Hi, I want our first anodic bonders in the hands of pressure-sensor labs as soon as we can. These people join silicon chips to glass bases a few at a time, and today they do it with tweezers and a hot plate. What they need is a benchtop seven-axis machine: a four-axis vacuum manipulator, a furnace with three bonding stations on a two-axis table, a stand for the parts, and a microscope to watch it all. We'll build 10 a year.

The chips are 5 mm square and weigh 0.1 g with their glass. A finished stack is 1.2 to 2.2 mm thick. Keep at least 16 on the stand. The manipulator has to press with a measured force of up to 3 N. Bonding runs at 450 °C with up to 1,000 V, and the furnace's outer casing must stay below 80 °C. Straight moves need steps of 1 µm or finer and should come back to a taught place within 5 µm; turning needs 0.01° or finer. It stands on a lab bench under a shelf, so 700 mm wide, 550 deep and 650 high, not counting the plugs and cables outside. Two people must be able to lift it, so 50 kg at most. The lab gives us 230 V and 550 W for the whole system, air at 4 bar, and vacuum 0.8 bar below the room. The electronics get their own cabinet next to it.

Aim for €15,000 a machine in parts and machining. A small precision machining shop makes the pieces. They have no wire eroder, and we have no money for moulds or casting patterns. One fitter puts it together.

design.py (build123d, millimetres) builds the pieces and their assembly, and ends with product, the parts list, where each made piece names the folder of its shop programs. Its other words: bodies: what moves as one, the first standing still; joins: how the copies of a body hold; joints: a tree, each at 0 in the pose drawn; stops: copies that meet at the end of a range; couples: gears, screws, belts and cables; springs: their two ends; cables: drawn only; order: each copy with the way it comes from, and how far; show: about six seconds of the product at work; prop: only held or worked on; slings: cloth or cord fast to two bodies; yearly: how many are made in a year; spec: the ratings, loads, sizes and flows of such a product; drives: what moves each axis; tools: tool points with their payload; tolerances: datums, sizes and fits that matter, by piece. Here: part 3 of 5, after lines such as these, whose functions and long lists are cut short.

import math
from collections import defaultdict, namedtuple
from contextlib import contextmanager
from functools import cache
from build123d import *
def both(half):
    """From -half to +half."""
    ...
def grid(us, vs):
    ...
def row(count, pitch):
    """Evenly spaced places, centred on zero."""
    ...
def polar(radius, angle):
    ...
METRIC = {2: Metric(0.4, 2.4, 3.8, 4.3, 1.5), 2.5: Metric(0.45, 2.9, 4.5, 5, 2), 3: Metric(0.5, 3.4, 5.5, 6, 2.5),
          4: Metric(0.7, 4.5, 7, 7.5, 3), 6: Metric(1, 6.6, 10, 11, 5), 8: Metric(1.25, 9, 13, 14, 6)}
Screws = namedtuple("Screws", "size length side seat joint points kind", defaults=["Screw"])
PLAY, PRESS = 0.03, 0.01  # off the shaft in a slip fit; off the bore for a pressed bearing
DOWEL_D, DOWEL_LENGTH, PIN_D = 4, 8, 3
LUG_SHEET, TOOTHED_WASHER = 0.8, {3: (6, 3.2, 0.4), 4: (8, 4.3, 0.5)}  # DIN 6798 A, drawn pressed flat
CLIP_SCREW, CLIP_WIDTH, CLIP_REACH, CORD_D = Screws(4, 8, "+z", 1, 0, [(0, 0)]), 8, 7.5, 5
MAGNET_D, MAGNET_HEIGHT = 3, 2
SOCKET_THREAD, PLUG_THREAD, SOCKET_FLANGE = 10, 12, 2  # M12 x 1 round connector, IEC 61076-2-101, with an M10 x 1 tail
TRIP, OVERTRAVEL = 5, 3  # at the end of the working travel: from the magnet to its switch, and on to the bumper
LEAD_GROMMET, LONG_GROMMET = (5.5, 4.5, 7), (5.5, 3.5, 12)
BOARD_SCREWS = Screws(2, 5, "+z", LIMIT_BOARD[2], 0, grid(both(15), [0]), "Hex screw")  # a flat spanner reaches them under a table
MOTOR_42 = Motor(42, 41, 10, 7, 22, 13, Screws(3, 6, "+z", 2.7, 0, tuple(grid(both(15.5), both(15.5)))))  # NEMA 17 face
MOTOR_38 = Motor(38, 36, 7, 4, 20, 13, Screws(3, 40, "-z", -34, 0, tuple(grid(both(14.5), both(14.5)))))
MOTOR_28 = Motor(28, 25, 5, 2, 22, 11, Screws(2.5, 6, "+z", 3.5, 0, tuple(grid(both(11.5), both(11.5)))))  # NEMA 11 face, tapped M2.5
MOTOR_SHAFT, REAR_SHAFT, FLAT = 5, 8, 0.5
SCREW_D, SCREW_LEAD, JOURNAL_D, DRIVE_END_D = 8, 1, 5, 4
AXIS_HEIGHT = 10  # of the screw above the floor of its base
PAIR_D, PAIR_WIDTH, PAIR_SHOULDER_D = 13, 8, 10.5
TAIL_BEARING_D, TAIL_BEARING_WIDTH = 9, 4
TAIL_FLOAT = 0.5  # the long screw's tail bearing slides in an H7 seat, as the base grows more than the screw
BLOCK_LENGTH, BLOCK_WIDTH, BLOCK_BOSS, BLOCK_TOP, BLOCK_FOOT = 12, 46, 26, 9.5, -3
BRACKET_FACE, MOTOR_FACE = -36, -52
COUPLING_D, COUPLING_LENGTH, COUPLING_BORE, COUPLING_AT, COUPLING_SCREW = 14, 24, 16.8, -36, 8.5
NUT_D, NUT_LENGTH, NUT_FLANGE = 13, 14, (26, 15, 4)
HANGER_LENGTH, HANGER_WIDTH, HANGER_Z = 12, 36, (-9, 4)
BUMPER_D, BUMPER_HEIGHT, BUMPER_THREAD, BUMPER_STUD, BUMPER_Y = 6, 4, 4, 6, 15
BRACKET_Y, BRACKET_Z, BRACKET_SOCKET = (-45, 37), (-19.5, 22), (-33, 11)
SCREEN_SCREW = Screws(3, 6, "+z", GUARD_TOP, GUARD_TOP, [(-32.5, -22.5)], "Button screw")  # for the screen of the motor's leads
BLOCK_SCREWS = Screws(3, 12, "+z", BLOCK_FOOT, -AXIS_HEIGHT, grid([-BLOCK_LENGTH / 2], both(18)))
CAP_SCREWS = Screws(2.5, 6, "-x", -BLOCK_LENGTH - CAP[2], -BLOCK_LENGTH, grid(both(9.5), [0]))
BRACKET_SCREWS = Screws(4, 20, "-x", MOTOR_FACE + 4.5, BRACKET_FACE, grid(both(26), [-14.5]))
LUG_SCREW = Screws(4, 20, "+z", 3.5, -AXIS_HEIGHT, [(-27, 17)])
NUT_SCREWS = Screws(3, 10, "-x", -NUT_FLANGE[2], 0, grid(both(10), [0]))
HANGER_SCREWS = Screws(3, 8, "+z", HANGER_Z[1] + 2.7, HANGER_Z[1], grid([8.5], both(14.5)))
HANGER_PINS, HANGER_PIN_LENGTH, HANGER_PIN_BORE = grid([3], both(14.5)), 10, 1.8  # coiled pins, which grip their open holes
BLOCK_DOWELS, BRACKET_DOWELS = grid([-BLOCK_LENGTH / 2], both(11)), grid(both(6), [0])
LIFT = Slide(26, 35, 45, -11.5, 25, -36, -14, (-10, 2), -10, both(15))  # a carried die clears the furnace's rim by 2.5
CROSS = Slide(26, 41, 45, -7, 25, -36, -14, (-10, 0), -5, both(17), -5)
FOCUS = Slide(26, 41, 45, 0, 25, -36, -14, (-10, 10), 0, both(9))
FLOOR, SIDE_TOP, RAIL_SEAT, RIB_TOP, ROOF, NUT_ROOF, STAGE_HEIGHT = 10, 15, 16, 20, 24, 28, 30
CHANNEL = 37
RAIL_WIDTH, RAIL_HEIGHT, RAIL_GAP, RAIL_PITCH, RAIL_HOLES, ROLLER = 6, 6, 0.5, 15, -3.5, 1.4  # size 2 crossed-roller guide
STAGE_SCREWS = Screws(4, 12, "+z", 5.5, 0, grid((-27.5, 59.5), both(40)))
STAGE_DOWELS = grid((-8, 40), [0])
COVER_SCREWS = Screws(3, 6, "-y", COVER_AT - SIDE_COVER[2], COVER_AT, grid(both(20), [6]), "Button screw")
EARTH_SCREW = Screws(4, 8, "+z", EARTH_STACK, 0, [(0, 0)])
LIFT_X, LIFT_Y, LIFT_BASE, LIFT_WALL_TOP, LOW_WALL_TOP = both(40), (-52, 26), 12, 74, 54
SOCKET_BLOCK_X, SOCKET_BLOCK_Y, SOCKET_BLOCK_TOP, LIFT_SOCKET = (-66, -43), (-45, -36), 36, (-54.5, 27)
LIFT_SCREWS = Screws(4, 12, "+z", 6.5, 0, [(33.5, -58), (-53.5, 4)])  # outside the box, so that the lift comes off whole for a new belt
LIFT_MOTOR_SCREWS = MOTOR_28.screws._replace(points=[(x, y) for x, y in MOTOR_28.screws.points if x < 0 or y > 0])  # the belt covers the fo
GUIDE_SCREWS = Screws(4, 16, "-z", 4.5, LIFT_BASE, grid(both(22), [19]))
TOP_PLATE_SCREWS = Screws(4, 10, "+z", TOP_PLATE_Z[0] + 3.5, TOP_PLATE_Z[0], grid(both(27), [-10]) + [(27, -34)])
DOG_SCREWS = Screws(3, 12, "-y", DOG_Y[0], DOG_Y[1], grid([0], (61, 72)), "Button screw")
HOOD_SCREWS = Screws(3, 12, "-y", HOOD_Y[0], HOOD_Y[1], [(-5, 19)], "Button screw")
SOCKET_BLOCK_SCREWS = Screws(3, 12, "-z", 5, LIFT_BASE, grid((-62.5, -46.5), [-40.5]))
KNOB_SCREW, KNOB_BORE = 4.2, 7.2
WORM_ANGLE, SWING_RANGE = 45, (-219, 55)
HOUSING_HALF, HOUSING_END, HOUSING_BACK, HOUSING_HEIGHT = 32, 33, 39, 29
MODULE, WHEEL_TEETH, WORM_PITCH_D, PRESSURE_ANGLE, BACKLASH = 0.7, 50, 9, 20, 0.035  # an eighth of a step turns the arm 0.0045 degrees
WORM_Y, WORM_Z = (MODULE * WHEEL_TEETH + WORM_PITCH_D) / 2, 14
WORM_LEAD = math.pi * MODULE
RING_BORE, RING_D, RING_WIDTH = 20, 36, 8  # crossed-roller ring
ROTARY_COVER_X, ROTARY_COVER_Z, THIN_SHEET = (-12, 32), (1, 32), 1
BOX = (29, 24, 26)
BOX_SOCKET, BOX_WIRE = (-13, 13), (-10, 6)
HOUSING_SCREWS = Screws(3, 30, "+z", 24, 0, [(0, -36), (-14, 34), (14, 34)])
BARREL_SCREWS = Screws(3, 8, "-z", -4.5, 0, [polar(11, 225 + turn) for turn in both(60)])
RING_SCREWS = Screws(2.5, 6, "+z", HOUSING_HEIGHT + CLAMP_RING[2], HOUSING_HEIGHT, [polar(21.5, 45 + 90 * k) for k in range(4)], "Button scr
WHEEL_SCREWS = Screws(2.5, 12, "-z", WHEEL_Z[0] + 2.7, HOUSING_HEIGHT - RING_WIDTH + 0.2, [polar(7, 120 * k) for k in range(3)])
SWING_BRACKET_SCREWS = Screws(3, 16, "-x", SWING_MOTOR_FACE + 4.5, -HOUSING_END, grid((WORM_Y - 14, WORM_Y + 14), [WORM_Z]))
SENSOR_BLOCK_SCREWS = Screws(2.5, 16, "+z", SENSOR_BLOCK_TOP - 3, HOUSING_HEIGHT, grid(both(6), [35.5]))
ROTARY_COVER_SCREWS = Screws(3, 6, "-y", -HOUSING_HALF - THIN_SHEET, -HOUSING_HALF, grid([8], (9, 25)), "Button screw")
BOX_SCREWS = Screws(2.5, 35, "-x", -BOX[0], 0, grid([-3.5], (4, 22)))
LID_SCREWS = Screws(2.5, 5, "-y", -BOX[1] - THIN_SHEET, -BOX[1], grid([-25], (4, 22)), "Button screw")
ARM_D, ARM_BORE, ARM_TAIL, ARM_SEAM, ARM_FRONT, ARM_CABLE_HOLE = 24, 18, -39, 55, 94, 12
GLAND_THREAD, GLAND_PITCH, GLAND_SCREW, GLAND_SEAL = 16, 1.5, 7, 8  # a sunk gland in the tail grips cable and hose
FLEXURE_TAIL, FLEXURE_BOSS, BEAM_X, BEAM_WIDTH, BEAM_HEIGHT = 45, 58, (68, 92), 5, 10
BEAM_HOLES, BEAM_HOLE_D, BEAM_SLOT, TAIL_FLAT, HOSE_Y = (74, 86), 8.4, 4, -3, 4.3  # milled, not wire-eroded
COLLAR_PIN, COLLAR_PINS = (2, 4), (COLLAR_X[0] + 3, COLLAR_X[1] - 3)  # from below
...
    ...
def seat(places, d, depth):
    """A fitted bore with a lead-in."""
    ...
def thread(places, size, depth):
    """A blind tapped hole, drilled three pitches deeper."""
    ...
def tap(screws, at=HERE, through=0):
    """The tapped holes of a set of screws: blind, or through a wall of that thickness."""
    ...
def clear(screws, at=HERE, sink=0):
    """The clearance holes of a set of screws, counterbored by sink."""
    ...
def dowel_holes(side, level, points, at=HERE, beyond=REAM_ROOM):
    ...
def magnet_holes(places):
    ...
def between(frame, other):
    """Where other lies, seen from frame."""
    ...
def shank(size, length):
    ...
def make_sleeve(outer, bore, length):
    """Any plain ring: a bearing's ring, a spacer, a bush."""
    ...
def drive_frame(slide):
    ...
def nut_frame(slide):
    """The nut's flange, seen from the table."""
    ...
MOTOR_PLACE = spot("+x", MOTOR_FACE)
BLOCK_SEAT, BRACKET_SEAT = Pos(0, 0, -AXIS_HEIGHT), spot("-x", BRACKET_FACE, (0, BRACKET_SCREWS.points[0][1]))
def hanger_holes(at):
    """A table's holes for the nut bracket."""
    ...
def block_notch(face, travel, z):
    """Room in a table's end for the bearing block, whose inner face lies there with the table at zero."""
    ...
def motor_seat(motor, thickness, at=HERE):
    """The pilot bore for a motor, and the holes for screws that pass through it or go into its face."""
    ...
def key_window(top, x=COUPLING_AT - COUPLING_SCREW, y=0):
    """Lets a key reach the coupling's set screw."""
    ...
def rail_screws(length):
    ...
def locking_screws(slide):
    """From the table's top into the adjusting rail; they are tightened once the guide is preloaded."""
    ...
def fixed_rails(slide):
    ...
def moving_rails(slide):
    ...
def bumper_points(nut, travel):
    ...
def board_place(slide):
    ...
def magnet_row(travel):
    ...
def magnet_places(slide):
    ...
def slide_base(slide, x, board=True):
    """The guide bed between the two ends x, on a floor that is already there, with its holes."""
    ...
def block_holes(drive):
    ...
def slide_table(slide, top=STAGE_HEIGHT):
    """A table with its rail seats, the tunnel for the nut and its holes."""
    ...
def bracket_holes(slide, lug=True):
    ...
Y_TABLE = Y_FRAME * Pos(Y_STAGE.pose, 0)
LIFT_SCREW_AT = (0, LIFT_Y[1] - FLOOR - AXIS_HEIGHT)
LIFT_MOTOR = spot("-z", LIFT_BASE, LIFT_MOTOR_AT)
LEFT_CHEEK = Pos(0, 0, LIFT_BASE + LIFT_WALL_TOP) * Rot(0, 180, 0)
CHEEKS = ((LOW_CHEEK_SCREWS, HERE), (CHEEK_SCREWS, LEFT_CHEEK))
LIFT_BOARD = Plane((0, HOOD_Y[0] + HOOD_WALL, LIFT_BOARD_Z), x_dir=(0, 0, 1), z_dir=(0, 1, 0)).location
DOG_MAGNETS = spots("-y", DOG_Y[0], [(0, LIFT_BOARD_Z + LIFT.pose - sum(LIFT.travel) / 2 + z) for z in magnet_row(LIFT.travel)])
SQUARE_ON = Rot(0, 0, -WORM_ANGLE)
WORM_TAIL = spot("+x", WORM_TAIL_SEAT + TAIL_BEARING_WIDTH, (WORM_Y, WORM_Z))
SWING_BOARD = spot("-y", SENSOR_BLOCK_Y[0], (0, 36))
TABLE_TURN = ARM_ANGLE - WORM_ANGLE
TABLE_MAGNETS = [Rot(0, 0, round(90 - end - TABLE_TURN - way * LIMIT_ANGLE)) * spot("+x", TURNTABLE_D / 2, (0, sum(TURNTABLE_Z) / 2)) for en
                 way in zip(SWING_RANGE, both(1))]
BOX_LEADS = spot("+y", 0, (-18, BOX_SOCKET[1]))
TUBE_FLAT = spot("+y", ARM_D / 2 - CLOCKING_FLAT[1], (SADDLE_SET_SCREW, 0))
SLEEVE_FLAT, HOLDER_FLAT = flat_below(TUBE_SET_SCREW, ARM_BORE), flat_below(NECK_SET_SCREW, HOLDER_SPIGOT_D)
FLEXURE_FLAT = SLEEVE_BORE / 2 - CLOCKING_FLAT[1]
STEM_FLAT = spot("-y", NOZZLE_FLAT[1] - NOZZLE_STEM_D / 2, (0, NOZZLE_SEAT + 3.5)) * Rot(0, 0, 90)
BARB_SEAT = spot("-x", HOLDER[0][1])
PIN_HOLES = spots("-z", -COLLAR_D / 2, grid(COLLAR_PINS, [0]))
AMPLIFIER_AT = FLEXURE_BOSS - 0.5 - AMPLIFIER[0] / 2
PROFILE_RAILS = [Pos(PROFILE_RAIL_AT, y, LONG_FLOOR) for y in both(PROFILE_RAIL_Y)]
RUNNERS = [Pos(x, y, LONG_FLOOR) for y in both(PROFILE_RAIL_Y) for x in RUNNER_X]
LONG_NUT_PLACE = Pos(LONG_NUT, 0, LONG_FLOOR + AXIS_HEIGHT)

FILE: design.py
LONG_BOARD = Pos(CARRIAGE_AT + sum(LONG_TRAVEL) / 2, LONG_BOARD_Y, WIRE_GROOVE_Z)
LONG_MAGNETS = spots("-z", CARRIAGE_Z[0], grid(magnet_row(LONG_TRAVEL), [LONG_BOARD_Y]))
LONG_BUMPERS = spots("+z", LONG_FLOOR, bumper_points(CARRIAGE_AT + LONG_NUT, LONG_TRAVEL))
BOTH_ENDS = (HERE, Rot(0, 0, 180))
PLATE_LEADS = spot("-x", 0, BOX_WIRE, LONG_BOX)
PLATE_SEATS = [spot(side, end, (0, LONG_FLOOR / 2)) for side, end in zip(("-x", "+x"), LONG_BASE_X)]
FLANGE_SEAT = spot("-x", FLANGE_SCREWS.joint)


@cache
def make_long_base():
    board, edge, datum = LONG_BOARD.position.X, -LONG_WIDTH / 2, PROFILE_RAIL_Y - PROFILE_RAIL[1] / 2
    with BuildPart() as part:
        block(LONG_BASE_X, both(LONG_WIDTH / 2), (0, LONG_FLOOR))
        prism("z", (WIRE_GROOVE_Z, LONG_FLOOR), [(LONG_BASE_X[0], -33), (board + 22, -33, 2.5), (board + 22, edge), (board - 22, edge), (board - 22, -38),
                                                 (LONG_BASE_X[0], -38)], CUT)
        for way in both(1):
            block((PROFILE_RAIL_AT - PROFILE_RAIL[0] / 2, LONG_BASE_X[1]), (way * datum, way * (datum - RAIL_SHOULDER[0])), (0, LONG_FLOOR + RAIL_SHOULDER[1]))
        for place in PLATE_SEATS:
            dowel_holes("+z", 0, PLATE_DOWELS, place)
        clear(LONG_SCREWS, sink=4.5)
        dowel_holes("-z", 0, LONG_DOWELS)
        for rail in PROFILE_RAILS:
            tap(PROFILE_RAIL_SCREWS, rail)
        block_holes(LONG_DRIVE)
        drill(LONG_BUMPERS, BUMPER_THREAD, LONG_FLOOR)
        tap(BOARD_SCREWS, LONG_BOARD)
        for screws in (MOTOR_PLATE_SCREWS, END_PLATE_SCREWS, STRIP_SCREWS):
            tap(screws)
    return part.part


@cache
def make_motor_plate():
    x = (LONG_BASE_X[0] - END_PLATE, LONG_BASE_X[0])
    with BuildPart() as part:
        block(x, both(LONG_WIDTH / 2), (0.5, END_PLATE_HEIGHT))
        rod("x", x, 20, [(0, LONG_FLOOR + AXIS_HEIGHT)], CUT)
        block((x[0], x[0] + 3.5), both(2.2), (LONG_FLOOR + AXIS_HEIGHT, END_PLATE_HEIGHT), CUT)  # for the coupling's key
        drill([PLATE_LEADS], LONG_GROMMET[0], END_PLATE)
        clear(MOTOR_PLATE_SCREWS, sink=3.5)
        tap(FLANGE_SCREWS, LONG_DRIVE, through=END_PLATE)
        tap(BOX_SCREWS, LONG_BOX, through=END_PLATE)
        dowel_holes("-z", 0, PLATE_DOWELS, PLATE_SEATS[0])
        dowel_holes("+z", 0, FLANGE_DOWELS, LONG_DRIVE * FLANGE_SEAT)
    return part.part


@cache
def make_motor_flange():
    with BuildPart() as part:
        prism("x", (MOTOR_FACE, MOTOR_FACE + FLANGE[0]), rectangle(both(FLANGE[1] / 2), both(FLANGE[2] / 2), 2))
        seat([spot("-x", MOTOR_FACE)], MOTOR_42.spigot, FLANGE[0])
        clear(MOTOR_42.screws, MOTOR_PLACE, sink=FLANGE[0])
        clear(FLANGE_SCREWS)
        seat(spots("+z", FLANGE[0], FLANGE_DOWELS, FLANGE_SEAT), DOWEL_D, FLANGE[0])
    return part.part


TAIL_SEAT = spot("-x", LONG_BASE_X[1], (0, LONG_FLOOR + AXIS_HEIGHT))


@cache
def make_end_plate():
    with BuildPart() as part:
        block((LONG_BASE_X[1], LONG_BASE_X[1] + END_PLATE), both(LONG_WIDTH / 2), (0.5, END_PLATE_HEIGHT))
        seat([TAIL_SEAT], TAIL_BEARING_D, TAIL_BEARING_WIDTH + TAIL_FLOAT)
        drill([TAIL_SEAT], 7.5, END_PLATE)
        clear(END_PLATE_SCREWS, sink=3.5)
        dowel_holes("-z", 0, PLATE_DOWELS, PLATE_SEATS[1])
    return part.part


def rail_section(play):
    half, top = PROFILE_RAIL[1] / 2 + play, PROFILE_RAIL[2] + play
    return mirrored([(half, 0), (half, 2.6), (half - 0.7, 3.3), (half, 4), (half, top)])


@cache
def make_profile_rail():
    with BuildPart() as part:
        prism("x", both(PROFILE_RAIL[0] / 2), rail_section(0))
        clear(PROFILE_RAIL_SCREWS, sink=3)
    return part.part


@cache
def make_runner():
    with BuildPart() as part:
        block(both(RUNNER[0] / 2), both(RUNNER[1] / 2), (1.5, RUNNER[2]))
        prism("x", both(RUNNER[0] / 2), rail_section(PLAY), CUT)
        tap(RUNNER_SCREWS, through=2.8)
    return part.part

@cache
def make_carriage():
    x, half, (bottom, top) = both(CARRIAGE_LENGTH / 2), CARRIAGE_WIDTH / 2, CARRIAGE_Z
    runner, roof, tunnel = LONG_FLOOR + RUNNER[2], LONG_FLOOR + ROOF - FLOOR, LONG_FLOOR + NUT_ROOF - FLOOR
    skirt = PROFILE_RAIL_Y + RUNNER[1] / 2 + 0.5
    with BuildPart() as part:
        prism("x", x, mirrored([(half, top), (half, bottom), (skirt, bottom), (skirt, runner), (CHANNEL / 2, runner), (CHANNEL / 2, roof)]))
        block(x, (-half, STRIP_WIDTH - half - 2), (END_PLATE_HEIGHT - 2.5, top), CUT)  # passes under the strip
        prism("z", (roof, tunnel), rectangle((x[0] - 5, LONG_NUT + 2), both(NUT_FLANGE[0] / 2 + 0.5), 3.2), CUT)
        block(x, both(8.5), (roof, tunnel), CUT)
        prism("z", (tunnel + 4, top), rectangle(both(42), both(17.5), 6.5), CUT)
        for place in RUNNERS:
            clear(RUNNER_SCREWS, place, sink=20)
        block_notch(LONG_BLOCK - CARRIAGE_AT, LONG_TRAVEL, (roof, tunnel + 2))
        hanger_holes(LONG_NUT_PLACE)
        tap(ADAPTER_SCREWS)
        magnet_holes(LONG_MAGNETS)
        for end in BOTH_ENDS:
            tap(FRAME_SCREWS, end)
    return part.part


@cache
def make_bellows_frame():
    half, (bottom, top) = BELLOWS_WIDTH / 2, BELLOWS_Z
    inner = PLEAT_DEPTH + 1
    with BuildPart() as part:
        prism("x", (FRAME_SCREWS.joint, FRAME_SCREWS.seat), mirrored([(half - 8, END_PLATE_HEIGHT + 1, 1), (half - 8, top + 1), (half + 1, top + 1, 1),
                                                                      (half + 1, bottom),
                                                                      (half - inner, bottom), (half - inner, top - inner, 1)]))
        clear(FRAME_SCREWS)
    return part.part


FRONT_BELLOWS = CARRIAGE_AT - FRAME_SCREWS.seat - LONG_BASE_X[0]
REAR_BELLOWS = LONG_BASE_X[1] - CARRIAGE_AT - FRAME_SCREWS.seat


@cache
def make_bellows(length):
    """A pleated hood along x, open below."""
    def fold(k):
        half, top = BELLOWS_WIDTH / 2 - PLEAT_DEPTH * (1 - k % 2), BELLOWS_Z[1] - PLEAT_DEPTH * (1 - k % 2)
        wall = 2.5 * CLOTH
        corners = mirrored([(half, top), (half, BELLOWS_Z[0]), (half - wall, BELLOWS_Z[0]), (half - wall, top - wall)])
        return Plane.YZ.offset(CLOTH + k * (length - 2 * CLOTH) / (2 * PLEATS)) * outline(corners)

    half, (bottom, top) = BELLOWS_WIDTH / 2, BELLOWS_Z
    with BuildPart() as part:
        loft([fold(k) for k in range(2 * PLEATS + 1)], ruled=True)
        for cuff in ((0, CLOTH), (length - CLOTH, length)):
            prism("x", cuff, mirrored([(half, top), (half, bottom), (half - PLEAT_DEPTH - 1, bottom), (half - PLEAT_DEPTH - 1, top - PLEAT_DEPTH - 1)]))
    return part.part


@cache
def make_side_strip():
    inner, top = -LONG_WIDTH / 2, END_PLATE_HEIGHT
    outer = inner - STRIP_SHEET
    with BuildPart() as part:
        prism("x", (LONG_BASE_X[0] + 0.5, LONG_BASE_X[1] - 0.5), [(outer, 1), (inner, 1), (inner, top - STRIP_SHEET, STRIP_SHEET),
                                                                  (outer + STRIP_WIDTH, top - STRIP_SHEET),
                                                                  (outer + STRIP_WIDTH, top), (outer, top, 2 * STRIP_SHEET)])
        clear(STRIP_SCREWS)
    return part.part


@cache
def make_adapter():
    z = (CARRIAGE_Z[1], CARRIAGE_Z[1] + ADAPTER[2])
    with BuildPart() as part:
        block(both(ADAPTER[0] / 2), both(ADAPTER[1] / 2), z)
        clear(ADAPTER_SCREWS)
    return part.part


# ================================================================ The furnace's cross axis
CROSS_TABLE = CROSS_FRAME * Pos(CROSS.pose, 0)
CROSS_SOCKET = spot("-y", -34, ((MOTOR_FACE + BRACKET_FACE) / 2, 4))


@cache
def make_cross_base():
    tongue, left, right, front = CROSS.block + BRACKET_FACE, 46, -38, 82
    with BuildPart() as part:
        prism("z", (0, FLOOR), [(tongue, -CROSS.half), (left, -CROSS.half), (left, front), (right, front), (right, CROSS.half, 6.5), (tongue, CROSS.half)])
        block((tongue, left), (CROSS.half, front), (FLOOR - 1, FLOOR), CUT)
        slide_base(CROSS, (CROSS.rail_at - 22.5, CROSS.rail_at + 21))
        bracket_holes(CROSS, lug=False)
        clear(ADAPTER_SCREWS, between(CROSS_FRAME, CARRIAGE_FRAME), sink=5)
        clear(CYLINDER_SCREWS, between(CROSS_FRAME, PRELOAD_FRAME), sink=5)
    return part.part


@cache
def make_cross_table():
    furnace = between(CROSS_TABLE, FURNACE_FRAME)
    with BuildPart() as part:
        block((CROSS.table - 2 * RISER_X + RISER, CROSS.table), (-CROSS.half, furnace.position.Y + RISER_HALF), (STAGE_HEIGHT, CROSS_TABLE_TOP))
        slide_table(CROSS)
        tap(RISER_SCREWS, furnace)
        tap(LOWER_PLATE_SCREWS, furnace)
    return part.part


@cache
def make_cross_bracket():
    with BuildPart() as part:
        block((MOTOR_FACE, BRACKET_FACE), both(34), (BRACKET_Z[0], 17))
        motor_seat(MOTOR_28, BRACKET_FACE - MOTOR_FACE)
        key_window(17)
        clear(BRACKET_SCREWS, sink=4.5)
        dowel_holes("-z", 0, BRACKET_DOWELS, BRACKET_SEAT)
        drill([CROSS_SOCKET], SOCKET_THREAD, 10)
        drill([CROSS_SOCKET], SOCKET_THREAD - 1, 16)
        rod("x", (MOTOR_FACE, BRACKET_FACE), 5.5, [(-20, 4)], CUT)  # leads
    return part.part


@cache
def make_riser():
    leg, foot = RISER_LEG
    with BuildPart() as part:
        prism("x", both(RISER / 2), [(-RISER_HALF, foot), (leg, foot), (leg, RISER_Z[0], 3.5), (RISER_HALF, RISER_Z[0]), (RISER_HALF, RISER_Z[1]),
                                     (-RISER_HALF, RISER_Z[1])])
        rod("x", both(RISER), METRIC[3].clear, RISER_SCREWS.points, CUT)
        prism("x", both(RISER), rectangle((PRELOAD_AT[0] - 1.7, PRELOAD_AT[0] + 1.7), (foot - 5, PRELOAD_AT[1] + 1.7), 1.6), CUT)
        rod("x", both(RISER), 3, UPPER_PLATE_SCREWS.points, CUT)
        clear(SHELL_SCREWS, sink=25)
    return part.part


# ================================================================ Furnace and clamps
SIDE_GROOVE_LEVELS = [sum(FURNACE_Z) / 2 + z for z in row(SIDE_GROOVES, FIN_PITCH)]
BUSHES = spots("-x", -FURNACE[0] / 2, grid(CLAMPS, [CYLINDER_Z + ELECTRODE_RISE]))
LID_POINTS = SHIELD_SCREWS.points + TERMINALS
HEATER_SCREWS = spots("-z", HEARTH_Z[0], [(x, 0) for x, z in HEATERS])
SHELL_EARTH = spot("-z", FURNACE_Z[0], SHELL_EARTH_AT)
HEARTH_EARTH = spot("-y", -HEARTH[1] / 2, HEARTH_EARTH_AT) * Rot(0, 0, -90)
SHELL_CLIP_PLACE = spot("-z", FURNACE_Z[0], SHELL_CLIP) * Rot(0, 0, 90)
CLAMP_PORT, PRELOAD_PORT = spot("-z", -CYLINDER[2] / 2, AIR_PORT), spot("-x", -PRELOAD_LENGTH)
ELECTRODE_ROOT = ROD_OUT + YOKE[0] - ELECTRODE_SEAT + 0.5


@cache
def make_furnace_shell():
    x, y = FURNACE[0] / 2, FURNACE[1] / 2
    with BuildPart() as part:
        block(both(x), both(y), FURNACE_Z)
        prism("z", (FURNACE_FLOOR, FURNACE_Z[1]), rectangle(both(CAVITY[0] / 2), both(CAVITY[1] / 2), CAVITY_RADIUS), CUT)
        thread(spots("+z", FURNACE_FLOOR, HEARTH_SCREWS.points), 3, 6)
        for side in both(RISER_X):
            tap(SHELL_SCREWS, Pos(side, 0))
        rod("z", (FURNACE_Z[0], FURNACE_FLOOR), 3, LID_POINTS, CUT)
        rod("z", (FURNACE_Z[0], FURNACE_FLOOR), 4, [THERMOSTAT_AT, SHELL_EARTH_AT, SHELL_CLIP], CUT)
        rod("z", (FURNACE_Z[0], FURNACE_FLOOR), LEAD_HOLE_D, [LEAD_HOLE], CUT)
        with Locations([(side, 0, z) for side in both(x) for z in SIDE_GROOVE_LEVELS]):
            Box(2 * FIN_DEPTH, FURNACE[1], FIN_GAP, mode=CUT)
        with Locations([(along, end, sum(FURNACE_Z) / 2) for end in both(y) for along in row(END_GROOVES, FIN_PITCH)]):
            Box(FIN_GAP, 2 * FIN_DEPTH, FURNACE_Z[1] - FURNACE_Z[0], mode=CUT)
        drill(BUSHES, BUSH_D + 0.1, x - CAVITY[0] / 2)
    return part.part


def hearth_window(room):
    return rectangle((STATION_X - HEARTH[0] / 2 - room, STATION_X + HEARTH[0] / 2 + room), both(HEARTH[1] / 2 + room), room)


@cache
def make_hearth():
    with BuildPart() as part:
        prism("z", HEARTH_Z, hearth_window(0))
        with BuildSketch(Plane.XY.offset(HEARTH_Z[1])):
            with Locations(grid([STATION_X], STATIONS)):
                Rectangle(STATION, STATION)
                with GridLocations(STATION - 0.6, STATION - 0.6, 2, 2):
                    Circle(STATION_RELIEF / 2)
        extrude(amount=-STATION_DEPTH, mode=CUT)
        seat(spots("-y", -HEARTH[1] / 2, HEATERS), HEATER_D, HEARTH[1])
        drill(spots("-y", -HEARTH[1] / 2, PROBES), PROBE_D + 0.1, PROBE_DEPTH)
        drill(HEATER_SCREWS, 3, HEATERS[0][1] - HEARTH_Z[0])
        clear(HEARTH_SCREWS, sink=3.3)
        tap(EARTH_SCREW, HEARTH_EARTH)
    return part.part


@cache
def make_standoff(d, top):
    height = top - FURNACE_FLOOR
    with BuildPart() as part:
        turned("z", shank(3, 5) + [(d, 0), (d, height), (3, height), (3, height - 8), (0, height - 8)])
    return part.part


@cache
def make_heater():
    with BuildPart() as part:
        rod("z", (-HEATER_LENGTH, 0), HEATER_D - PLAY)
    return part.part


@cache
def make_thermocouple():
    with BuildPart() as part:
        rod("z", (-PROBE_DEPTH, 1), PROBE_D)
    return part.part


@cache
def make_thermostat():
    with BuildPart() as part:
        turned("z", shank(4, 6) + [(16, 0), (16, 4), (14, 4), (14, 10), (0, 10)])
        for y in both(4):
            block(both(3.5), (y - 1.8, y + 1.8), (10, 14))  # insulating housings
    return part.part


@cache
def make_insulation():
    z = (FURNACE_FLOOR, LID_Z)
    with BuildPart() as part:
        prism("z", z, rectangle(both(CAVITY[0] / 2 - 0.2), both(CAVITY[1] / 2 - 0.2), CAVITY_RADIUS))
        prism("z", (HEARTH_Z[0] - 2, LID_Z), hearth_window(1.5), CUT)
        for way in both(1):
            block((STATION_X - 10, STATION_X + 10), (way * (CAVITY[1] / 2 - 1.5), way * HEARTH[1] / 2), z, CUT)  # leads
        rod("z", z, POST_D + 0.5, HEARTH_SCREWS.points, CUT)
        rod("z", z, SHIELD_POST_D + 0.5, LID_POINTS, CUT)
    return part.part


@cache
def make_top_plate():
    z = (LID_Z, LID_Z + THIN_SHEET)
    with BuildPart() as part:
        prism("z", z, rectangle(both(CAVITY[0] / 2 - 0.5), both(CAVITY[1] / 2 - 0.5), CAVITY_RADIUS))
        prism("z", z, hearth_window(1.5), CUT)
        prism("z", z, rectangle((STATION_X - 9, STATION_X + 9), both(43), 2), CUT)  # heater and thermocouple leads
        rod("z", z, SHIELD_POST_D + 0.5, SHIELD_SCREWS.points, CUT)
        rod("z", z, METRIC[3].clear, TERMINALS, CUT)
        rod("z", z, TERMINAL_PEG_D + 0.3, [(x, y + TERMINAL_PEG_AT) for x, y in TERMINALS], CUT)
    return part.part


@cache
def make_heat_shield():
    z = (SHIELD_Z, SHIELD_Z + THIN_SHEET)
    with BuildPart() as part:
        prism("z", z, rectangle((SHIELD_X - SHIELD[0] / 2, SHIELD_X + SHIELD[0] / 2), both(SHIELD[1] / 2), 4))
        rod("z", z, METRIC[3].clear, SHIELD_SCREWS.points, CUT)
    return part.part


@cache
def make_terminal_block():
    with BuildPart() as part:
        prism("z", (0, TERMINAL[2]), rectangle(both(TERMINAL[0] / 2), both(TERMINAL[1] / 2), 2))
        clear(Screws(3, 0, "+z", TERMINAL[2] / 2, 0, [(0, 0)]), sink=3)
        rod("z", (2, TERMINAL[2]), 3.6, grid([0], both(6.5)), CUT)
        rod("z", (-THIN_SHEET, 0), TERMINAL_PEG_D, [(0, TERMINAL_PEG_AT)])
    return part.part


def make_cylinder(length, stroke, port):
    """The rod leaves the front face, x = 0, along +x."""
    width, height = CYLINDER[1:]
    with BuildPart() as part:
        prism("x", (-length, 0), rectangle(both(width / 2), both(height / 2), 2))
        for way in both(1):
            prism("x", (-length, 0), rectangle(both(3.5), sorted((way * (height / 2 - 2), way * height)), 1.5), CUT)
            prism("x", (-length, 0), rectangle(sorted((way * (width / 2 - 2), way * width)), both(4.5), 1.5), CUT)
        drill(spots("-x", -length, grid(both(7), both(6.8))), 3.5, 3)
        drill([port], HOSE_D, 1.5)  # push-in port
        rod("x", (CYLINDER_CAP - length, CYLINDER_CAP + PISTON + stroke - length), CYLINDER_BORE, mode=CUT)
        rod("x", (PISTON - length, 0), ROD_D + 2 * PLAY, mode=CUT)
        tap(CYLINDER_SCREWS, through=5.5)
    return part.part


@cache
def make_piston_rod(length, threaded):
    back = CYLINDER_CAP - length
    with BuildPart() as part:
        rod("x", (back, back + PISTON), CYLINDER_BORE - 2 * PLAY)
        rod("x", (back + PISTON, ROD_OUT), ROD_D)
        rod("x", (ROD_OUT, ROD_OUT + threaded), 3)
    return part.part


@cache
def make_yoke():
    with BuildPart() as part:
        prism("x", (0, YOKE[0]), rectangle(both(YOKE[1] / 2), YOKE[2], 3))
        rod("x", (YOKE[0], YOKE[0] + YOKE_NOSE[1]), YOKE_NOSE[0])
        thread([spot("-x", 0)], 3, ROD_THREAD + 1)
        thread([spot("+x", YOKE[0], (0, ELECTRODE_RISE))], ELECTRODE_D, ELECTRODE_SEAT)
    return part.part


@cache
def make_electrode():
    with BuildPart() as part:
        rod("x", (0, ELECTRODE_LENGTH), ELECTRODE_D)
        rod("x", (0, ELECTRODE_LENGTH), WIRE_D, mode=CUT)
    return part.part


@cache
def make_contact_wire():
    heel = CONTACT_X - CYLINDER_X - ELECTRODE_ROOT - CLAMP_STROKE
    floor = HEARTH_Z[1] - STATION_DEPTH + WIRE_D / 2 - CYLINDER_Z - ELECTRODE_RISE
    with BuildPart() as part:
        with BuildLine(Plane.XZ):
            FilletPolyline((ELECTRODE_LENGTH - WIRE_CRIMP, 0), (heel - WIRE_RAMP / 2, 0), (heel, floor + WIRE_HEEL), (heel + WIRE_RAMP, floor + WIRE_TOE),
                           radius=WIRE_D)
        with BuildSketch(Plane.YZ.offset(ELECTRODE_LENGTH - WIRE_CRIMP)):
            Circle(WIRE_D / 2)
        sweep()
    return part.part


@cache
def make_clamp_plate():
    with BuildPart() as part:
        block(CLAMP_PLATE_X, both(RISER_HALF), CLAMP_PLATE_Z)
        for screws in (LOWER_PLATE_SCREWS, UPPER_PLATE_SCREWS, CLAMP_ARM_SCREWS):
            clear(screws, sink=3.3)
    return part.part


@cache
def make_clamp_arm():
    root, tail = CLAMP_PLATE_X[0], CYLINDER_X - CYLINDER[0]
    with BuildPart() as part:
        prism("y", both(CLAMP_ARM / 2), [(root, 100), (root, CLAMP_PLATE_Z[1]), (CYLINDER_X, CLAMP_PLATE_Z[1], 5.5), (CYLINDER_X, SHELF_Z[0]),
                                         (tail, SHELF_Z[0]),
                                         (tail, SHELF_Z[0] - 4), (tail + 10, SHELF_Z[0] - 14, 5.5), (tail + 10, 100)])
        tap(CLAMP_ARM_SCREWS)
        tap(SHELF_SCREWS)
    return part.part


CYLINDERS = [Pos(CYLINDER_X, y, CYLINDER_Z) for y in CLAMPS]


@cache
def make_clamp_shelf():
    with BuildPart() as part:
        block((CYLINDER_X - CYLINDER[0], CYLINDER_X), both(SHELF_HALF), SHELF_Z)
        clear(SHELF_SCREWS, sink=3.2)
        for place in CYLINDERS:
            clear(CYLINDER_SCREWS, place)
            drill([place * CLAMP_PORT * Rot(180, 0, 0)], HOSE_D + 0.5, SHELF_Z[1] - SHELF_Z[0])
    return part.part


# ================================================================ Parts stand
def square(size, radius=0, x=0, y=0):
    return rectangle((x - size / 2, x + size / 2), (y - size / 2, y + size / 2), radius)


@cache
def make_stand_foot():
    with BuildPart() as part:
        block(both(POST_WIDTH / 2), (STAND_TOE, POST_Y[1]), (0, STAND_FOOT))
        clear(STAND_SCREWS)
        clear(POST_FOOT_SCREWS, sink=3.5)
    return part.part


@cache
def make_stand_post():
    front, back = POST_Y
    with BuildPart() as part:
        prism("z", (STAND_FOOT, PLATFORM_Z[0]), mirrored([(POST_WALL / 2, front), (POST_WALL / 2, back - POST_WALL), (POST_WIDTH / 2, back - POST_WALL),
                                                          (POST_WIDTH / 2, back)]))
        tap(POST_FOOT_SCREWS)
        tap(POST_TOP_SCREWS)
    return part.part


@cache
def make_platform():
    with BuildPart() as part:
        prism("z", PLATFORM_Z, square(PLATFORM))
        prism("z", (FRAME_Z[0], PLATFORM_Z[1]), square(FRAME + 0.2, 1.6), CUT)
        clear(POST_TOP_SCREWS, sink=3.2)
        clear(STAND_FRAME_SCREWS, sink=1)
    return part.part


@cache
def make_carrier_frame():
    with BuildPart() as part:
        prism("z", FRAME_Z, square(FRAME, 1.6))
        prism("z", (FRAME_Z[1] - CARRIER_HEIGHT, FRAME_Z[1]), square(CARRIER + 0.3, 2.1), CUT)
        tap(STAND_FRAME_SCREWS)
        seat([spot("+z", FRAME_Z[1] - CARRIER_HEIGHT, INDEX_PIN_AT)], PIN_D, INDEX_PIN_LENGTH)
    return part.part


@cache
def make_carrier():
    pockets = (CARRIER_HEIGHT - POCKET_DEPTH, CARRIER_HEIGHT)
    with BuildPart() as part:
        prism("z", (0, CARRIER_HEIGHT), square(CARRIER, 2.1))
        with BuildSketch(Plane.XY.offset(pockets[0])):
            with Locations(grid(POCKET_COLUMNS, POCKET_ROWS)):
                RectangleRounded(POCKET, POCKET, 1.1)
            with Locations(grid(POCKET_COLUMNS, [ROUND_ROW])):
                Circle(POCKET / 2)
        extrude(amount=POCKET_DEPTH, mode=CUT)
        prism("z", (1, CARRIER_HEIGHT), rectangle(both(23), TRAY_Y, 1.1), CUT)
        drill([spot("-z", 0, INDEX_PIN_AT)], PIN_D + 0.5, POCKET_DEPTH)
    return part.part


@cache
def make_die():
    with BuildPart() as part:
        block(both(DIE[0] / 2), both(DIE[1] / 2), (0, DIE[2]))
    return part.part


# ================================================================ Column and microscope
CHEEK_X = both((COLUMN_GAP + COLUMN_CHEEK) / 2)
REDUCER_SEAT = spot("-x", -COLUMN_CHEEK / 2, (VALVE_AT[0], REDUCER_Z))
LENS_Z = HEAD_Y[0]  # the optical axis above the focus slide's underside


def opposite(screws):
    """The same screws from the left side."""
    return screws._replace(side="-x", seat=-screws.seat, joint=-screws.joint)


@cache
def make_column_foot():
    with BuildPart() as part:
        block(both(COLUMN_FOOT[0] / 2), COLUMN_FOOT_Y, (0, COLUMN_FOOT[1]))
        dowel_holes("-z", 0, COLUMN_DOWELS)
        clear(COLUMN_SCREWS)
        for x in CHEEK_X:
            clear(COLUMN_FOOT_SCREWS, Pos(x, 0), sink=4.5)
    return part.part


@cache
def make_column_cheek():
    front, back = COLUMN_Y
    with BuildPart() as part:
        prism("x", both(COLUMN_CHEEK / 2), [(COLUMN_THROAT, COLUMN_FOOT[1]), (back, COLUMN_FOOT[1]), (back, 245, 20), (front - 5, HEAD_Z[1], 10),
                                            (HEAD_Y[0] + 0.5, HEAD_Z[1]), (HEAD_Y[0] + 0.5, HEAD_Z[0]), (front, COLUMN_KNEE, 10),
                                            (front, THROAT_Z[1], 3), (COLUMN_THROAT, THROAT_Z[0], 10)])
        rod("x", both(COLUMN_CHEEK), METRIC[4].clear, WEB_SCREWS.points + HEAD_SCREWS.points, CUT)
        tap(VALVE_SCREWS, through=COLUMN_CHEEK)
        drill([REDUCER_SEAT], 4, COLUMN_CHEEK)
        tap(COLUMN_FOOT_SCREWS)
    return part.part


@cache
def make_column_web():
    with BuildPart() as part:
        block(both(COLUMN_GAP / 2), WEB_Y, WEB_Z)
        tap(WEB_SCREWS)
        tap(opposite(WEB_SCREWS))
    return part.part


@cache
def make_column_head():
    with BuildPart() as part:
        block(both(COLUMN_GAP / 2), HEAD_Y, HEAD_Z)
        tap(HEAD_SCREWS)
        tap(opposite(HEAD_SCREWS))
        tap(FOCUS_SCREWS, FOCUS_SLIDE)
    return part.part


@cache
def make_focus_base():
    with BuildPart() as part:
        block((FOCUS.block + BRACKET_FACE, FOCUS_END), both(FOCUS.half), (0, FLOOR))
        slide_base(FOCUS, both(FOCUS.table))
        bracket_holes(FOCUS)
        clear(FOCUS_SCREWS, sink=4.5)
        tap(SPRING_SEAT_SCREWS)
    return part.part


@cache
def make_focus_table():
    with BuildPart() as part:
        slide_table(FOCUS)
        tap(LENS_FOOT_SCREWS)
    return part.part


@cache
def make_spring_seat():
    with BuildPart() as part:
        prism("x", (FOCUS_END, FOCUS_END + SPRING_SEAT), mirrored([(22, 0), (22, STAGE_HEIGHT, 6)]))
        seat([spot("-x", FOCUS_END, (0, FLOOR + AXIS_HEIGHT))], SPRING_D + 0.6, SPRING_RECESS)
        clear(SPRING_SEAT_SCREWS)
    return part.part


def make_balance_spring():
    return make_sleeve(SPRING_D, SPRING_D - 2 * SPRING_WIRE, SPRING_FITTED)


@cache
def make_lens_clamp():
    x, foot = both(LENS_CLAMP / 2), LENS_FOOT_SCREWS.seat
    with BuildPart() as part:
        prism("x", x, mirrored([(FOCUS.half, STAGE_HEIGHT), (FOCUS.half, foot), (21, foot, 4.5), (21, LENS_Z + 21, 8),
                                (LENS_CLAMP_SCREW.seat, LENS_Z + 21, 4.5), (LENS_CLAMP_SCREW.seat, LENS_Z + 35)]))
        seat([spot("-x", x[0], (0, LENS_Z))], LENS_D, LENS_CLAMP)
        block(x, both(CLAMP_SLIT / 2), (LENS_Z, LENS_Z + 40), CUT)
        clear(LENS_CLAMP_SCREW)
        tap(LENS_CLAMP_SCREW, through=8)
        clear(LENS_FOOT_SCREWS)
    return part.part


@cache
def make_zoom_lens():
    shoulder = FOCUS_HEIGHT + LENS_CLAMP / 2 - LENS_BOTTOM
    with BuildPart() as part:
        turned("z", [(0, 2), (22, 2), (22, 0), (28, 0), (28, 8), (LENS_D - PLAY, 8), (LENS_D - PLAY, shoulder), (38, shoulder), (38, shoulder + 8),
                     (40, shoulder + 9),
                     (40, shoulder + 29), (38, shoulder + 30), (30, shoulder + 34), (30, LENS_LENGTH), (C_MOUNT, LENS_LENGTH), (C_MOUNT, LENS_LENGTH + 4),
                     (0, LENS_LENGTH + 4)])
    return part.part


@cache
def make_ring_light():
    with BuildPart() as part:
        turned("z", [(28, 0), (34, 0), (48, -4), (52, -4), (52, 6), (50, 8), (28, 8)])
    return part.part


@cache
def make_camera():
    with BuildPart() as part:
        rod("z", (0, 8), 29)
        prism("z", (8, 52), square(32, 3))
        rod("z", (0, 6), C_MOUNT, mode=CUT)
    return part.part


@cache
def make_vacuum_valve():
    x, (y, z) = (-COLUMN_CHEEK / 2 - VALVE[0], -COLUMN_CHEEK / 2), VALVE_AT
    with BuildPart() as part:
        prism("z", (z - VALVE[2] / 2, z + VALVE[2] / 2), rectangle(x, (y - VALVE[1] / 2, y + VALVE[1] / 2), 1.5))
        rod("z", (z, z + VALVE[2] / 2 + 8), 8, [(x[0] + 5.5, y), (x[1] - 5.5, y)])  # hose fitting and cable gland
        with Locations([(sum(x) / 2, y - VALVE[1] / 2, z + up) for up in VENTS]):
            Box(*VENT, mode=CUT)
        clear(VALVE_SCREWS, sink=3)
    return part.part


@cache
def make_reducer():
    """Its stud points along -z; the hoses run along y."""
    d, length = REDUCER
    with BuildPart() as part:
        turned("z", shank(4, 6) + [(0, 0)])
        prism("z", (0, REDUCER_OUT + 7), [polar(4.6, 60 * k) for k in range(6)])
        rod("y", both(length / 2), d, [(0, REDUCER_OUT)])
        rod("y", both(length / 2), 2, [(0, REDUCER_OUT)], CUT)
    return part.part


# ================================================================ Putting it together
# Every copy is entered once, in the order of assembly, with its place and the body that carries it.
# Lock nuts, set screws, yokes and the screws of bearing caps and worm wheel get threadlocker, which is no join of its own
places, bodies, joins, stops, couples, joints, drives = defaultdict(list), defaultdict(list), [], [], [], [], []
benches = [[]]
FRAME_BODY = "deck"


def numbers(vector):
    return [round(v, 4) + 0 for v in vector]


def point(at, x=0, y=0, z=0):
    return numbers((at * Pos(x, y, z)).position)


def heading(at, side):
    return numbers((at * Pos(SIDES[side])).position - at.position)


def enter(piece, body, at):
    places[piece].append(at)
    name = f"{piece}-{len(places[piece])}"
    bodies[body].append(name)
    return name


def step(names, at, side="+z", travel=40):
    benches[-1].append({"put": names, "from": heading(at, side), "travel": travel})


def fit(piece, body, at, side="+z", travel=40):
    """One copy comes from that side of its own frame."""
    name = enter(piece, body, at)
    step([name], at, side, travel)
    return name


def fit_all(piece, body, ats, side="+z", travel=15):
    names = [enter(piece, body, at) for at in ats]
    step(names, ats[0], side, travel)
    return names


def fasten(screws, body, at):
    return fit_all(f"{screws.kind} M{screws.size}x{screws.length}", body, spots(screws.side, screws.seat, screws.points, at), travel=screws.length + 6)


def set_screws(body, tips, length=4):
    """M3 set screws whose tips bear at these places."""
    return fit_all(f"Set screw M3x{length}", body, [tip * Pos(0, 0, length) for tip in tips])


@contextmanager
def aside(name, at, side="+z", travel=60):
    """What is built on a bench of its own and then comes from that side as one."""
    benches.append([])
    yield
    steps = benches.pop()
    benches[-1].append({"group": name, "steps": steps})
    step(["@" + name], at, side, travel)


def join(first, others, how):
    joins.extend([first, other, how] for other in others)


def fit_dowels(holder, body, points, at):
    """A round dowel places the next piece; a diamond pin, its lands square to the line between them, sets only its direction."""
    first, second = spots("+z", -DOWEL_LENGTH / 2, points, at)
    along = Plane((0, 0, 0), x_dir=Vector(points[1]) - Vector(points[0]), z_dir=SIDES["+z"]).location
    dowel, diamond = enter("Dowel", body, first), enter("Diamond pin", body, second * along)
    step([dowel, diamond], at, travel=15)
    join(dowel, [holder], "press")  # m6 in H7, a light drive fit that the next piece shuts in; drawn at the nominal size
    join(diamond, [holder], "press")

def fix_hanger(table, bracket, body, at):
    """The screws hold the bracket up while the pins are pressed in, and are tightened after them."""
    fasten(HANGER_SCREWS, body, at)
    for pin in fit_all("Thrust pin", body, spots("+z", HANGER_Z[1] - HANGER_PIN_LENGTH / 2, HANGER_PINS, at), travel=25):
        join(pin, [table, bracket], "press")  # 3.15 to 3.35 when free; drawn as squeezed


def fit_lug(body, at, lug="Earth lug", washer="Toothed washer M4"):
    fit(washer, body, at, travel=15)
    fit(lug, body, at * Pos(0, 0, TOOTHED_WASHER[4][2]), travel=15)


def fit_earth(body, at, *pieces):
    fit_lug(body, at, *pieces)
    fasten(EARTH_SCREW, body, at)


def fit_clip(body, at):
    fit("Cord clip", body, at, travel=15)
    fasten(CLIP_SCREW, body, at)


def fit_magnets(holder, body, holes, at):
    for hole in holes:
        join(fit("Magnet", body, at * hole * Pos(0, 0, -MAGNET_HEIGHT)), [holder], "glue")


def fit_grommet(piece, holder, body, at, side="+z", travel=30):
    join(fit(piece, body, at, side, travel), [holder], "press")  # a tenth larger when free; drawn as squeezed


def fit_board(body, at):
    fit("Limit board", body, at)
    fasten(BOARD_SCREWS, body, at)


def fit_connector(body, at):
    fit("Socket", body, at)
    fit("Plug", body, at * Pos(0, 0, SOCKET_FLANGE))


def fit_motor(motor, body, shaft, at):
    """Gives the stator's and the rotor's copy."""
    names = [enter(f"Motor {motor.frame} {piece}", shaft if piece == "rotor" else body, at) for piece in ("stator", "rotor", "front cap", "rear cap")]
    step(names, at, "-z")
    fasten(motor.screws, body, at)
    return names[:2]


def fit_pair(body, shaft, drive):
    """The locating bearings with their cap and lock nut."""
    face = drive * spot("+x", -BLOCK_LENGTH)
    step([enter("Bearing pair outer rings", body, face), enter("Bearing pair inner rings", shaft, face)], drive, "-x")
    fit("Lock nut", shaft, drive * spot("-x", -BLOCK_LENGTH))
    fit("Bearing cap", body, drive, "-x")
    fasten(CAP_SCREWS, body, drive)


def fit_tail_bearing(body, shaft, mouth, side="+z"):
    at = mouth * Pos(0, 0, -TAIL_BEARING_WIDTH)
    outer, inner = enter("Tail bearing outer ring", body, at), enter("Tail bearing inner ring", shaft, at)
    step([outer, inner], at, side)
    return outer, inner


def fit_coupling(shaft, drive):
    fit("Coupling", shaft, drive * Pos(COUPLING_AT, 0), "-x")
    set_screws(shaft, [drive * Pos(COUPLING_AT + COUPLING_SCREW, 0, DRIVE_END_D / 2 - FLAT)])


def lock_coupling(shaft, drive):
    set_screws(shaft, [drive * Pos(COUPLING_AT - COUPLING_SCREW, 0, MOTOR_SHAFT / 2 - FLAT)])


def fit_knob(piece, shaft, motor, at):
    place = at * Pos(0, 0, -motor.length - 1) * Rot(0, 180, 0)
    fit(piece, shaft, place)
    set_screws(shaft, [spot("+y", MOTOR_SHAFT / 2 - FLAT, (0, KNOB_SCREW), place)], 3)


def fit_ball_screw(axis, piece, base, table, drive, nut):
    """The screw with its nut, bracket and bearing block. Gives the screw's and the bracket's copy."""
    shaft = f"{axis} screw"
    screw, ball_nut = enter(piece, shaft, drive), enter("Ball nut", table, nut)
    step([screw, ball_nut], drive)
    bracket = fit("Nut bracket", table, nut, "+x")
    fasten(NUT_SCREWS, table, nut)
    fit("Bearing block", base, drive, "-x")
    fit_pair(base, shaft, drive)
    joints.append({"name": shaft, "type": "hinge", "on": base, "moves": shaft, "at": point(drive, -PAIR_WIDTH), "axis": heading(drive, "+x")})
    couples.append({"follows": shaft, "drive": axis, "ratio": -360 / SCREW_LEAD, "between": [screw, ball_nut], "unit": True})
    return screw, bracket


def add_slide(axis, base, table, at, limits, bracket, bumpers):
    travel = [limits[0] - OVERTRAVEL, limits[1] + OVERTRAVEL]
    joints.append({"name": axis, "type": "slide", "on": base, "moves": table, "at": point(at), "axis": heading(at, "+x"), "range": travel})
    stops.extend({"joint": axis, "at": end, "between": [bracket, bumper]} for end, bumper in zip(travel, bumpers))


def add_drive(axis, motor, rated, peak, speed):
    drives.append({"joint": axis, "by": motor, "rated": rated, "peak": peak, "speed": speed, "brake": False})


def fit_bed(slide, base, frame):
    """Rails and bumpers on a slide's base. Gives the bumpers."""
    for place in fixed_rails(slide):
        fit(f"Roller rail {slide.rail}", base, frame * place)
        fasten(rail_screws(slide.rail), base, frame * place)
    return fit_all("Bumper", base, spots("+z", FLOOR, bumper_points(slide.nut, slide.travel), frame))


def fit_table(axis, piece, slide, base, table, frame, bracket, bumpers):
    """The table slides on from the far end. Its adjusting rail follows, is preloaded by the set screws and then locked."""
    at, (fixed, adjusting) = frame * Pos(slide.pose, 0), moving_rails(slide)
    with aside(f"{axis} table", at, "+x", 2 * slide.table + 20):
        name = fit(piece, table, at)
        fit(f"Mating rail {slide.rail}", table, at * fixed)
        fasten(rail_screws(slide.rail), table, at * fixed)
        if slide is not LIFT:
            fit_magnets(name, table, magnet_places(slide), at)
    step([enter(f"{'Mating' if slide is LIFT else 'Adjusting'} rail {slide.rail}", table, at * adjusting)], at, "+x", 2 * slide.table + 20)
    skirt = slide.way + RAIL_WIDTH
    set_screws(table, spots("-y", -skirt, grid(slide.preload, [RAIL_SEAT + RAIL_HEIGHT / 2]), at), 3 if slide is LIFT else 8)
    if slide is LIFT:
        fasten(rail_screws(slide.rail), table, at * adjusting)
    else:
        fasten(locking_screws(slide), table, at)
    fix_hanger(name, bracket, table, at * nut_frame(slide))
    add_slide(axis, base, table, at * nut_frame(slide), [end - slide.pose for end in slide.travel], bracket, bumpers)
    return name


def build_slide(axis, bed, table_piece, screw_piece, slide, base, table, frame):
    fit_board(base, frame * board_place(slide))
    bumpers = fit_bed(slide, base, frame)
    drive = frame * drive_frame(slide)
    fit_dowels(bed, base, BLOCK_DOWELS, drive * BLOCK_SEAT)
    with aside(f"{axis} drive", frame):
        _, bracket = fit_ball_screw(axis, screw_piece, base, table, drive, frame * Pos(slide.pose, 0) * nut_frame(slide))
    fasten(BLOCK_SCREWS, base, drive)
    return fit_table(axis, table_piece, slide, base, table, frame, bracket, bumpers)


def fit_motor_end(axis, bed, base, drive, speed):
    shaft = f"{axis} screw"
    fit_coupling(shaft, drive)
    fit_dowels(bed, base, BRACKET_DOWELS, drive * BRACKET_SEAT)
    fit("Motor bracket", base, drive, "-x")
    fasten(BRACKET_SCREWS, base, drive)
    fasten(LUG_SCREW, base, drive)
    fasten(SCREEN_SCREW, base, drive)
    fit_connector(base, spot("-x", MOTOR_FACE, BRACKET_SOCKET, drive))
    add_drive(axis, fit_motor(MOTOR_38, base, shaft, drive * MOTOR_PLACE), 500, 780, speed)
    lock_coupling(shaft, drive)


def build_stage(axis, slide, below, base, table, frame):
    fit_dowels(below, base, STAGE_DOWELS, frame)
    bed = fit("Stage base", base, frame)
    fasten(STAGE_SCREWS, base, frame)
    top = build_slide(axis, bed, "Stage table", "Stage ball screw", slide, base, table, frame)
    fit_motor_end(axis, bed, base, frame * drive_frame(slide), 10)
    fit("Side cover", base, frame, "-y")
    fasten(COVER_SCREWS, base, frame)
    return top


def fit_pulley(piece, shaft, bore, at):
    name = fit(piece, shaft, at)
    set_screws(shaft, [spot("+y", bore / 2 - FLAT, (0, 2.3), at)])
    return name


def build_lift(below, base="y table", ram="lift ram"):
    frame, slide = LIFT_FRAME, LIFT_FRAME * LIFT_SLIDE
    drive, motor_at, hub = slide * drive_frame(LIFT), frame * LIFT_MOTOR, 2.5
    fit_dowels(below, base, STAGE_DOWELS, Y_TABLE * Y_ON_X)
    with aside("lift", frame):
        fit("Lift base", base, frame)
        with aside("lift guide", frame):
            fit_dowels(fit("Lift guide plate", base, slide), base, BLOCK_DOWELS, drive * BLOCK_SEAT)
            bumpers = fit_bed(LIFT, base, slide)
            with aside("lift drive", slide):
                _, bracket = fit_ball_screw("lift", "Lift ball screw", base, ram, drive, slide * Pos(LIFT.pose, 0) * nut_frame(LIFT))
                driven = fit_pulley("Screw pulley", "lift screw", DRIVE_END_D, spot("-z", LIFT_BASE - hub, LIFT_SCREW_AT, frame))
            fasten(BLOCK_SCREWS, base, drive)
        fasten(GUIDE_SCREWS, base, frame)
        with aside("lift motor", frame):
            motor = [enter(f"Motor 28 {piece}", "lift rotor" if piece == "rotor" else base, motor_at) for piece in ("stator", "rotor", "front cap", "rear cap")]
            step(motor, frame)
            driver = fit_pulley("Motor pulley", "lift rotor", MOTOR_SHAFT, motor_at * Pos(0, 0, hub))
            fit_knob("Lift knob", "lift rotor", MOTOR_28, motor_at)
        belt = enter("Belt", base, frame * Pos(0, 0, 1.5))
        benches[-1].append({"put": [belt], "in_place": "wound"})  # an endless belt, slipped over the flanges with the motor slid inward
        fasten(LIFT_MOTOR_SCREWS, base, motor_at)
        fit("Socket block", base, frame)
        fasten(SOCKET_BLOCK_SCREWS, base, frame)
        fit_table("lift", "Lift ram", LIFT, base, ram, slide, bracket, bumpers)
        fit("Low lift cheek", base, frame)
        fit("Lift cheek", base, frame * LEFT_CHEEK, "-z")
        fit("Lift front", base, frame, "-y")
        for screws, side in CHEEKS:
            fasten(screws, base, frame * side)
        fit_magnets(fit("Lift dog", ram, frame, "-y"), ram, DOG_MAGNETS, frame)
        fasten(DOG_SCREWS, ram, frame)
        with aside("lift hood", frame, "-y"):
            fit("Lift hood", base, frame)
            fit_board(base, frame * LIFT_BOARD)
        fasten(HOOD_SCREWS, base, frame)
        fit_connector(base, spot("-y", SOCKET_BLOCK_Y[0], LIFT_SOCKET, frame))
    fasten(LIFT_SCREWS, base, frame)
    with aside("lift top", frame):
        fit("Lift top", ram, frame)
        step([enter("Spring barrel", ram, ROTARY_FRAME), enter("Spring arbor", "arm", ROTARY_FRAME * Rot(0, 0, TABLE_TURN))], frame)
        fasten(BARREL_SCREWS, ram, ROTARY_FRAME)
    fasten(TOP_PLATE_SCREWS, ram, frame)
    joints.append({"name": "lift rotor", "type": "hinge", "on": base, "moves": "lift rotor", "at": point(motor_at), "axis": heading(frame, "+z")})
    couples.append({"follows": "lift rotor", "drive": "lift screw", "between": [driver, driven], "belt": belt})
    add_drive("lift", motor[:2], 100, 170, 10)  # without power, the drag of the preloaded nut and bearings holds the ram's 3 N mm


def build_rotary_stage(base="lift ram", arm="arm", shaft="worm"):
    frame, drive = ROTARY_FRAME, ROTARY_FRAME * WORM_DRIVE
    turned_frame, ring = frame * Rot(0, 0, TABLE_TURN), frame * Pos(0, 0, HOUSING_HEIGHT - RING_WIDTH)
    with aside("rotary stage", frame):
        housing = fit("Rotary housing", base, frame)
        outer, tail = fit_tail_bearing(base, shaft, frame * WORM_TAIL)
        join(outer, [housing], "press")
        step([enter("Roller ring outer", base, ring), enter("Roller ring inner", arm, ring)], frame)
        fit("Clamp ring", base, frame)
        fasten(RING_SCREWS, base, frame)
        fit_magnets(fit("Turntable", arm, turned_frame), arm, TABLE_MAGNETS, turned_frame)
        wheel = fit("Worm wheel", arm, frame, "-z")
        fasten(WHEEL_SCREWS, arm, turned_frame)
        worm = fit("Worm", shaft, spot("+x", 0, (WORM_Y, WORM_Z), frame))
        benches[-1][-1].update(lead=WORM_LEAD, at=point(drive))
        join(tail, [worm], "glue")  # retaining compound
        fit_pair(base, shaft, frame * WORM_PAIR)
        fit_coupling(shaft, drive)
        fit("Swing bracket", base, frame, "-x")
        fasten(SWING_BRACKET_SCREWS, base, frame)
        # The worm locks itself. Before the arm goes on, it turns the table twice round, which winds the spring.
        add_drive("swing", fit_motor(MOTOR_38, base, shaft, drive * MOTOR_PLACE), 1.5, 3, 40)
        lock_coupling(shaft, drive)
        fit_knob("Swing knob", shaft, MOTOR_38, drive * MOTOR_PLACE)
        fit("Rotary cover", base, frame * SQUARE_ON, "-y")
        fasten(ROTARY_COVER_SCREWS, base, frame * SQUARE_ON)
    fasten(HOUSING_SCREWS, base, frame)
    with aside("swing switches", frame):
        fit("Sensor block", base, frame)
        fit_board(base, frame * SWING_BOARD)
    fasten(SENSOR_BLOCK_SCREWS, base, frame)
    fit_connector_box("Connector box", "Box lid", base, frame * SWING_BOX)
    joints.append({"name": "swing", "type": "hinge", "on": base, "moves": arm, "at": point(ring), "axis": heading(frame, "+z"), "range": list(SWING_RANGE)})
    joints.append({"name": shaft, "type": "hinge", "on": base, "moves": shaft, "at": point(drive), "axis": heading(drive, "+x")})
    couples.append({"follows": shaft, "drive": "swing", "ratio": WHEEL_TEETH, "between": [worm, wheel]})


def fit_connector_box(box, lid, body, at):
    with aside(box.lower(), at, "-x", 40):
        fit_grommet("Lead grommet", fit(box, body, at), body, at * BOX_LEADS * Pos(0, 0, -LEAD_GROMMET[2]))
    fasten(BOX_SCREWS, body, at)
    fit_connector(body, spot("-x", -BOX[0], BOX_SOCKET, at))
    fit(lid, body, at, "-y")
    fasten(LID_SCREWS, body, at)


def build_arm(arm="arm"):
    frame = ARM_FRAME
    saddle = fit("Saddle", arm, frame)
    fasten(SADDLE_SCREWS, arm, frame)
    with aside("arm", frame, "+x", 55):
        flexure = fit("Flexure", arm, frame)
        for side, way in (("+z", 1), ("-z", -1)):
            join(fit("Strain gauge", arm, spot(side, way * BEAM_HEIGHT / 2, (sum(BEAM_HOLES) / 2, 0), frame)), [flexure], "glue")
        fit("Amplifier board", arm, frame * Pos(AMPLIFIER_AT, 0, TAIL_FLAT))
        fasten(AMPLIFIER_SCREWS, arm, frame)
        fit("Arm sleeve", arm, frame, "-x")
        set_screws(arm, spots("+z", FLEXURE_FLAT, grid(SLEEVE_SET_SCREWS, [0]), frame), 6)
        tube = fit("Arm tube", arm, frame, "-x")
        set_screws(arm, [frame * SLEEVE_FLAT], 3)
        collar, neck = fit("Collar", arm, frame, "+x"), fit("Neck", arm, frame, "+x")
        join(collar, [flexure, neck], "glue")
        for hole, stud in zip(PIN_HOLES, (flexure, neck)):
            join(fit("Spring pin", arm, frame * hole * Pos(0, 0, -COLLAR_PIN[1])), [collar, stud], "press")
        with aside("tip holder", frame, "+x"):  # the hose is pushed on its barb and drawn back through the arm
            fit("Tip holder", arm, frame)
            fit("Hose barb", arm, frame * BARB_SEAT)
        set_screws(arm, [frame * HOLDER_FLAT])
        fit_grommet("Arm grommet", tube, arm, frame * Pos(ARM_TAIL + GLAND_SCREW, 0) * Rot(0, -90, 0))
        fit("Gland screw", arm, spot("-x", ARM_TAIL, at=frame))
        nozzle = fit("Nozzle", arm, frame * NOZZLE_AT, "-z")  # vacuum grease seals its stem
        fit("Screw M2x4", arm, frame * NOZZLE_AT * STEM_FLAT * Pos(0, 0, 4))
        join(fit("Needle", arm, frame * NOZZLE_AT, "-z"), [nozzle], "glue")  # in a jig that squares its bevel to the stem's flat; they are changed as one
    set_screws(arm, [frame * TUBE_FLAT])
    fasten(SADDLE_CLAMP, arm, frame)
    join(saddle, [tube], "clamp")
